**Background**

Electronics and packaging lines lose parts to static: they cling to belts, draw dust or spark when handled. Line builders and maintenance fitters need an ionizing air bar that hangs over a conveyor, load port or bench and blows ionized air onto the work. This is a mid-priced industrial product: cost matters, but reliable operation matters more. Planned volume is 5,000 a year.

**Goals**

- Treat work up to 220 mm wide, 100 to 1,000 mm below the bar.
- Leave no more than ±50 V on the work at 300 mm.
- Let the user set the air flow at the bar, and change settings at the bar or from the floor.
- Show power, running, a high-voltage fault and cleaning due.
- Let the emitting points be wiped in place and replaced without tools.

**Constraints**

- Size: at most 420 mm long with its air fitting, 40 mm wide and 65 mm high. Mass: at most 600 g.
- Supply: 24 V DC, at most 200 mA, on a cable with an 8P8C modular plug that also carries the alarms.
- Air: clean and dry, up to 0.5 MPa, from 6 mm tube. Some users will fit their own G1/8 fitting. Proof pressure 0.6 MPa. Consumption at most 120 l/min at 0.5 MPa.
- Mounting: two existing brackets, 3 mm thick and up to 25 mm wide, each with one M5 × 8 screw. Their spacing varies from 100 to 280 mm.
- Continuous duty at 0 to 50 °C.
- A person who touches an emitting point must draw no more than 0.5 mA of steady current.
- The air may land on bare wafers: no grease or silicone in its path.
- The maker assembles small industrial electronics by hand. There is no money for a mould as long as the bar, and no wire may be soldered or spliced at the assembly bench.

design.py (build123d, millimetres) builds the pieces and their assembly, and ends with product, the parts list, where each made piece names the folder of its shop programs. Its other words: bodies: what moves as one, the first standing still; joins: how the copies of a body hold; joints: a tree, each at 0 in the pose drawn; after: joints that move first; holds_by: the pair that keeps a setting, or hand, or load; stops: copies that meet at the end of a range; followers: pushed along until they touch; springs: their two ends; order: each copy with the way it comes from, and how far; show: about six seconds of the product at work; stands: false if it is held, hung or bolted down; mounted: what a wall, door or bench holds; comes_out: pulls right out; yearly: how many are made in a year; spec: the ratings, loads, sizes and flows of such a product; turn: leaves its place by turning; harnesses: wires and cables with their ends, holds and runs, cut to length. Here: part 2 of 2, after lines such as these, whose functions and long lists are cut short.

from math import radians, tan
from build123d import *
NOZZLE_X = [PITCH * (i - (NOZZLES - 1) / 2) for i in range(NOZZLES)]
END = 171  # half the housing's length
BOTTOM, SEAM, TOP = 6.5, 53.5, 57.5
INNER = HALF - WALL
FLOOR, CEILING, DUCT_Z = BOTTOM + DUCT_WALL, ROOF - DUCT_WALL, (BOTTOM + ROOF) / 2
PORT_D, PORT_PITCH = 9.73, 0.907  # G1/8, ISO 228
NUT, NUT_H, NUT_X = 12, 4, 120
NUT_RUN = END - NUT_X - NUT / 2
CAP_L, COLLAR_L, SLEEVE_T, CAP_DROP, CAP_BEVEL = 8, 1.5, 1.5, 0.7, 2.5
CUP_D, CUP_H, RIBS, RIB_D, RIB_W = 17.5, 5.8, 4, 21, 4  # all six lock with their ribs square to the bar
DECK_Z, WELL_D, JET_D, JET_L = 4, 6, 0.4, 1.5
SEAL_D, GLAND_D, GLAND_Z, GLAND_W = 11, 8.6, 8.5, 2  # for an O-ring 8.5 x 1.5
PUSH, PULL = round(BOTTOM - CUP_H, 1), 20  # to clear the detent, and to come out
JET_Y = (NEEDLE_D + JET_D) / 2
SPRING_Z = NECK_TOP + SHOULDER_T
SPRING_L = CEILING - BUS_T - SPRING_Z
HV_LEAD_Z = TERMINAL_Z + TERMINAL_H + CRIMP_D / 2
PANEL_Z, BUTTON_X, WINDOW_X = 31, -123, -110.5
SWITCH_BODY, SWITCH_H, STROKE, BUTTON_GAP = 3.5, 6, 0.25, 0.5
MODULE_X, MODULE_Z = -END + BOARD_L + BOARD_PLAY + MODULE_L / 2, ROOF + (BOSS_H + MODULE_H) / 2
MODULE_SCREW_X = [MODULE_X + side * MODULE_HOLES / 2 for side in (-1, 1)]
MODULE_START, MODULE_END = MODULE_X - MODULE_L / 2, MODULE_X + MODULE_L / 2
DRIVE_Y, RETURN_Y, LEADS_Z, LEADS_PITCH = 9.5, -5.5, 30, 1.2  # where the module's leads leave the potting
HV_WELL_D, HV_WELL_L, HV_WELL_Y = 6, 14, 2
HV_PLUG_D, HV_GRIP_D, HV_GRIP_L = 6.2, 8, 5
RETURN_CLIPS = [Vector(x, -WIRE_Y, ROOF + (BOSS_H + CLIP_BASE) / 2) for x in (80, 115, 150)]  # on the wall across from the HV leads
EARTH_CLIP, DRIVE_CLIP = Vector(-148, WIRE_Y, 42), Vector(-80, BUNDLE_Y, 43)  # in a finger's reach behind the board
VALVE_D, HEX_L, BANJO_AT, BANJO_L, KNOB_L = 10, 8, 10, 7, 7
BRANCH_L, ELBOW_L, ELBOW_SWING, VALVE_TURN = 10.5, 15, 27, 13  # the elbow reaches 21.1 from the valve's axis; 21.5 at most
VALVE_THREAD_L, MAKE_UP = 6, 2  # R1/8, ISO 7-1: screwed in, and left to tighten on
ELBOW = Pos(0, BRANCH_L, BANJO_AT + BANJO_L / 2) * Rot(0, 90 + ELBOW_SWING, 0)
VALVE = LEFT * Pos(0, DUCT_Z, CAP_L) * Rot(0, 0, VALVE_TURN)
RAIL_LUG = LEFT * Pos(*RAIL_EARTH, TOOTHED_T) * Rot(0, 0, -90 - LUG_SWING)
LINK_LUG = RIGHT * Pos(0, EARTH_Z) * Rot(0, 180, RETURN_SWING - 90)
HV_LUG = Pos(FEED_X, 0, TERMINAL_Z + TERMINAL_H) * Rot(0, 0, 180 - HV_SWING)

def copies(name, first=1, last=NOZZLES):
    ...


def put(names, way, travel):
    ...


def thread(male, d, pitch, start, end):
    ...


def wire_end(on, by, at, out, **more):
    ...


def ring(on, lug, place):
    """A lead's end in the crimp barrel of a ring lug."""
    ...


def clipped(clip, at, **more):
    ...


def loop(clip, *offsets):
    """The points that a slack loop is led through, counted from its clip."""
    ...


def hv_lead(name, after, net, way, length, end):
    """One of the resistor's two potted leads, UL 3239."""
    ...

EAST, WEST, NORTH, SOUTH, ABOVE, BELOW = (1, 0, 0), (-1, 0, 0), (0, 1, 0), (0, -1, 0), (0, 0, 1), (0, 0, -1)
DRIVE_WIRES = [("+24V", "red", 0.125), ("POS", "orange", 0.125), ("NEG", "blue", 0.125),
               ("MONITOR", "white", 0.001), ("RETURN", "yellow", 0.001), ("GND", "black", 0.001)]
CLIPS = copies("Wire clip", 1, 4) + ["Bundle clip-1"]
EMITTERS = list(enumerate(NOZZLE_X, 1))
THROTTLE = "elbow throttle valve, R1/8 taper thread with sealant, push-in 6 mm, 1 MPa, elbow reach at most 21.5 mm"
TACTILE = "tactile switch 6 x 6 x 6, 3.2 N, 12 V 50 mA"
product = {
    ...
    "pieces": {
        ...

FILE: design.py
        "HV module": {"bought": "potted HV module 24 V 3 W, pulsed AC 5.5 kV, with flying leads and a recessed output tab", "finish": "black plastic", "grams": 80,
                      "threads": [thread(False, 3, 0.5, (x - MODULE_X, 0, 0), (x - MODULE_X, -6, 0)) for x in MODULE_SCREW_X]},
        "HV plug": {"bought": "HV plug, silicone, 15 kV, with crimp receptacle 2.8 x 0.8", "material": "silicone", "finish": "red rubber", "grams": 1},
        "Wire clip": {"bought": "self-adhesive cable clip for 1.4 to 1.7 mm", "material": "PA6", "finish": "white plastic", "grams": 0.2},
        "Bundle clip": {"bought": "self-adhesive cable clip for 2.8 to 3.2 mm", "material": "PA6", "finish": "white plastic", "grams": 0.2},
        "Jack": {"bought": "RJ45 modular jack 8P8C, right angle, 1.5 A", "finish": "black plastic", "grams": 3},
        "Switch": {"bought": TACTILE, "finish": "black plastic", "grams": 0.3},
        "Switch stem": {"bought": TACTILE, "finish": "black plastic", "grams": 0.05},
        "Valve stem": {"bought": THROTTLE, "material": "brass", "finish": "nickel", "grams": 9,
                       "threads": [thread(True, PORT_D, PORT_PITCH, (0, 0, 0), (0, 0, -VALVE_THREAD_L))]},
        "Valve body": {"bought": THROTTLE, "finish": "#c9c9c5 plastic", "grams": 4},
        "Valve knob": {"bought": THROTTLE, "finish": "#4aa3dc plastic", "grams": 2},
    },
    "bodies": {
        "frame": ["Housing-1"],  # with the valve's banjo and elbow, which swivel to follow the tube
        "knob": ["Valve knob-1"],
        "button": ["Button-1"],
        "switch stem": ["Switch stem-1"],
        "nut 1": ["Mounting nut-1"],
        "nut 2": ["Mounting nut-2"],
        **{f"cartridge {i}": [f"Cartridge-{i}", f"Needle sleeve-{i}", f"Needle-{i}", f"Cartridge O-ring-{i}", f"Contact spring-{i}"] for i, _ in EMITTERS},
    },
    "joins": [
        ["Inlet cap-1", "Port insert-1", "overmould"],
        *[[name, "Earth link-1", "weld"] for name in copies("Ground strip", 1, 2)],  # spot welds through the tails
        ["Terminal boot-1", "HV terminal-1", "press"],
        ["HV plug-1", "HV module-1", "press"],
        *[[name, "Control board-1", "solder"] for name in ("Jack-1", "Switch-1")],
        # The sockets are cemented airtight, label and clips are self-adhesive, the resistor is bedded in silicone on the rear wall
        *[[name, "Housing-1", "glue"] for name in copies("Socket") + copies("Green lens", 1, 2)
          + ["Red lens-1", "Yellow lens-1", "Infrared window-1", "Label-1", "Limiting resistor-1"] + CLIPS],
        *[[f"Needle-{i}", f"Needle sleeve-{i}", "crimp"] for i, _ in EMITTERS],  # the nose is indented, but drawn round
        *[[f"Needle sleeve-{i}", f"Cartridge-{i}", "press"] for i, _ in EMITTERS],  # knurled, up to the shoulder
        *[[f"Contact spring-{i}", f"Needle sleeve-{i}", "press"] for i, _ in EMITTERS],
    ],
    "joints": [
        # Ten turns of a self-locking needle screw; the knob's rise is left out
        {"name": "throttle", "type": "hinge", "on": "frame", "moves": "knob", "at": (-END - CAP_L - BANJO_AT - BANJO_L, 0, DUCT_Z), "axis": WEST,
         "range": [0, 3600], "holds_by": ["Valve knob-1", "Valve body-1"]},
        {"name": "button", "type": "slide", "on": "frame", "moves": "button", "at": (BUTTON_X, -INNER, PANEL_Z), "axis": NORTH, "range": [0, BUTTON_GAP + STROKE]},
        {"name": "switch", "type": "slide", "on": "frame", "moves": "switch stem", "at": (BUTTON_X, -INNER, PANEL_Z), "axis": NORTH, "range": [0, STROKE]},
        # The nuts slide freely until the fitter's bracket screws clamp them
        *[{"name": f"mount{i}", "type": "slide", "on": "frame", "moves": f"nut {i}", "at": (side * NUT_X, 0, SEAM), "axis": (side, 0, 0),
           "range": [NUT - 2 * NUT_X, NUT_RUN]} for i, side in ((1, -1), (2, 1))],
        # Bayonet: push, turn a quarter, pull
        *[{"name": f"lock{i}", "type": "turn-slide", "on": "frame", "moves": f"cartridge {i}", "at": (x, 0, GLAND_Z), "axis": BELOW,
           "range": {"turn": [0, 90], "slide": [-PUSH, PULL]}, "after": {f"lock{i}.slide": -PUSH, f"lock{i}.turn": 90},
           "comes_out": True, "holds_by": [f"Cartridge-{i}", f"Socket-{i}"]} for i, x in EMITTERS],
    ],
    "stops": [
        {"joint": "button", "at": 0, "between": ["Button-1", "Housing-1"]},
        {"joint": "mount1", "at": NUT_RUN, "between": ["Mounting nut-1", "Inlet cap-1"]},
        {"joint": "mount2", "at": NUT_RUN, "between": ["Mounting nut-2", "Blind cap-1"]},
        *[{"joint": f"lock{i}.turn", "at": 0, "between": [f"Cartridge-{i}", f"Socket-{i}"]} for i, _ in EMITTERS],
    ],
    "followers": [{"joint": "switch", "between": ["Switch stem-1", "Button-1"], "toward": -1}],
    # A spring only bears on the bus, and comes out with its cartridge
    "springs": [{"copy": f"Contact spring-{i}", "from": [f"cartridge {i}", (x, 0, SPRING_Z)], "to": ["frame", (x, 0, SPRING_Z + SPRING_L)]} for i, x in EMITTERS],
    "harnesses": [  # the supply cable comes loose, and plugs into the jack from outside
        # The loop lets the board be plugged above the housing; the clip then keeps it clear of the rail and takes its pull off the plug
        {"name": "Drive", "after": "Module screw-2",
         "ends": {"module": wire_end("HV module-1", "lead", (MODULE_START, DRIVE_Y, LEADS_Z), WEST, row=NORTH, pitch=LEADS_PITCH),
                  "board": {"board": "Control board-1", "ref": "J2"}},
         "holds": {"clip": clipped("Bundle clip-1", DRIVE_CLIP, after="@board")},
         "runs": [["module", 70, *loop(DRIVE_CLIP, (20, 0, -13), (-8, -1, -13), (-14, -1, -6)), "clip", 26, "board"]],
         "wires": [[net, f"module.{pin}", f"board.{pin}", f"AWG26 {colour}", amps] for pin, (net, colour, amps) in enumerate(DRIVE_WIRES, 1)]},
        hv_lead("HV feed", "Limiting resistor-1", "HV", WEST, 22,
                wire_end("HV module-1", "spade 2.8", (MODULE_END + HV_GRIP_L, HV_WELL_Y, HV_LEAD_Z), EAST, drawn="HV plug-1")),
        hv_lead("HV output", "Ring lug-2", "NEEDLES", EAST, 22.5, ring("HV terminal-1", "Ring lug-2", HV_LUG)),
        # The strips return straight to the module, past the balance shunt; the lead is held straight where it passes the HV terminal
        {"name": "Return", "after": "Module screw-2",
         "ends": {"module": wire_end("HV module-1", "lead", (MODULE_END, RETURN_Y, LEADS_Z), EAST),
                  "link": ring("Earth link-1", "Ring lug-1", LINK_LUG)},
         "holds": {f"clip{i}": clipped(f"Wire clip-{i}", at) for i, at in enumerate(RETURN_CLIPS, 1)},
         "runs": [["module", 28, "clip1", 36, "clip2", 35, "clip3", 25, "link"]],
         "wires": [["RETURN", "module.1", "link.1", "AWG24 yellow", 0.001]]},
        # Functional earth of the rail: plugged on the bench, and led out between jack and rear wall
        {"name": "Earth", "after": "Jack-1",
         "ends": {"board": {"board": "Control board-1", "ref": "J3"}, "rail": ring("Rail-1", "Ring lug-3", RAIL_LUG)},
         "holds": {"clip": clipped("Wire clip-4", EARTH_CLIP, after="@board")},
         "runs": [["board", 42, *loop(EARTH_CLIP, (0, -4, -10), (10, -2, -9), (10, 0, -1)), "clip", 30, *loop(EARTH_CLIP, (-20, -1, -4)), "rail"]],
         "wires": [["EARTH", "board.1", "rail.1", "AWG24 green-yellow", 0.05]]},
    ],
    "order": [  # screws, earth nut, terminal, sockets and valve are screwed in, not pushed
        {"put": ["Housing-1"]},
        put(["HV bus-1"], EAST, 2 * END),  # until its thread shows in the feed hole
        put(["Terminal O-ring-1"], ABOVE, 40),
        {"group": "terminal", "steps": [{"put": ["HV terminal-1"]}, put(["Terminal stud-1"], BELOW, 10)]},
        put(["@terminal"], ABOVE, 40),
        put(copies("Socket"), BELOW, 15),
        {"put": ["Button-1", "Infrared window-1", "Green lens-1", "Green lens-2", "Red lens-1", "Yellow lens-1"], "path": [(0, 8, 0), (0, 0, 40)]},
        {"put": copies("Wire clip", 1, 3), "path": [(0, 5, 0), (0, 0, 30)]},
        {"put": ["Wire clip-4", "Bundle clip-1"], "path": [(0, -5, 0), (0, 0, 30)]},
        {"put": ["HV module-1"], "path": [(0, 0, 2), (0, -3, 0), (0, 0, 30)]},
        put(copies("Module screw", 1, 2), NORTH, 10),
        {"put": ["HV plug-1"], "path": [(HV_WELL_L + 2, 0, 0), (0, 0, 30)]},  # plug and lugs are crimped to their leads on the bench
        {"put": ["Limiting resistor-1"], "path": [(0, -5, 0), (0, 0, 30)]},
        put(["Ring lug-2"], ABOVE, 30),
        put(["Spring washer-1"], ABOVE, 30),
        put(["Terminal screw-1"], ABOVE, 30),
        put(["Terminal boot-1"], ABOVE, 35),
        {"group": "board", "steps": [{"put": ["Control board-1"]}, put(["Jack-1"], NORTH, 10), put(["Switch-1", "Switch stem-1"], SOUTH, 10)]},
        {"put": ["@board"], "path": [(0, 0, 10), (0, 1, 0), (0, 0, 35)]},  # lowered into its groove with both plugs in
        {"group": "earth", "steps": [{"put": ["Earth link-1"]}, put(["Ground strip-1"], SOUTH, 10), put(["Ground strip-2"], NORTH, 10)]},
        put(["@earth"], EAST, 2 * END + 10),
        put(["Earth screw-1"], EAST, 10),
        {"put": ["Ring lug-1"], "path": [(-10, 0, 0), (0, 0, 30)]},
        {"put": ["Earth nut-1"], "path": [(-10, 0, 0), (0, 0, 30)]},
        put(["Rail-1"], EAST, 2 * END + 10),  # from the blind end, so that it doesn't run over its loose earth lug
        put(copies("Mounting nut", 1, 2), WEST, 2 * END),
        put(["Toothed washer-1"], WEST, 10),
        put(["Ring lug-3"], WEST, 10),
        put(["Rail earth screw-1"], WEST, 25),
        put(["Gasket-2"], EAST, 10),
        put(["Blind cap-1"], EAST, 20),
        put(copies("Cap screw", 6, 11), EAST, 25),
        # The cap is moulded round the bare insert; the ring goes into its gland afterwards
        {"group": "inlet", "steps": [{"put": ["Port insert-1"]}, put(["Inlet cap-1"], WEST, 20), put(["Insert O-ring-1"], EAST, 20), put(["Gasket-1"], EAST, 20)]},
        put(["@inlet"], WEST, 25),
        put(copies("Cap screw", 1, 5), WEST, 25),
        put(["Valve stem-1", "Valve body-1", "Valve knob-1"], WEST, 15),
        *[{"group": f"emitter {i}", "steps": [{"put": [f"Needle sleeve-{i}"]}, put([f"Needle-{i}"], BELOW, 10), put([f"Cartridge-{i}"], BELOW, 20),
                                              put([f"Cartridge O-ring-{i}"], ABOVE, 15), put([f"Contact spring-{i}"], ABOVE, 10)]} for i, _ in EMITTERS],
        # Each is held pushed in while it turns, so that its lugs clear the detents
        *[put([f"@emitter {i}"], BELOW, 20) | {"turn": {"at": (x, 0, 0), "axis": BELOW, "angle": 90}} for i, x in EMITTERS],
        put(["Label-1"], SOUTH, 10),
    ],
    "show": [
        *[{"move": {f"lock2.{way}": to}, "seconds": seconds} for way, to, seconds in (
            ("slide", -PUSH, 0.2), ("turn", 90, 0.5), ("slide", PULL, 0.7), ("slide", -PUSH, 0.7), ("turn", 0, 0.5), ("slide", 0, 0.2))],
        {"move": {"throttle": 900}, "seconds": 1.2},
        {"move": {"button": BUTTON_GAP + STROKE}, "seconds": 0.25},
        {"move": {"button": 0}, "seconds": 0.25},
        {"light": True, "seconds": 1.5},
    ],
    "stands": False,
    "mounted": ["Rail-1"],  # two brackets are screwed to the nuts and clamp the rail's lips
    "spec": {
        "size": [382, 36, 59], "grams": 510, "volts": 24, "watts": 3.6, "bar": 5, "range_c": [0, 50],
        "mates": [["Port insert-1", "G1/8"], ["Mounting nut-1", "M5"], ["Mounting nut-2", "M5"]],
        "wetted": ["Valve body-1", "Valve stem-1", "Port insert-1", "Insert O-ring-1", "Inlet cap-1", "Housing-1", "Blind cap-1",
                   "HV bus-1", "HV terminal-1", "Terminal stud-1", "Terminal O-ring-1", *copies("Gasket", 1, 2),
                   *(copy for name in ("Socket", "Cartridge", "Cartridge O-ring", "Needle", "Needle sleeve", "Contact spring") for copy in copies(name))],
        "meets": ["clean dry air", "ozone"],
        "loads": [{"in": "Housing-1", "bar": 6}],
        # Each nozzle has two jets; the valve is drawn open, without the needle that shuts it
        "flows": [{"of": "air", "bar": 5, "in": tuple((VALVE * ELBOW * Pos(0, 0, ELBOW_L - 2)).position), "out": (x, y, CUP_H + 0.3), "bore": JET_D}
                  for x in NOZZLE_X for y in (-JET_Y, JET_Y)],
        "work": [{"drive": "button", "by": "finger", "out": "switch", "travel": STROKE, "newtons": 3.2}],
    },
}
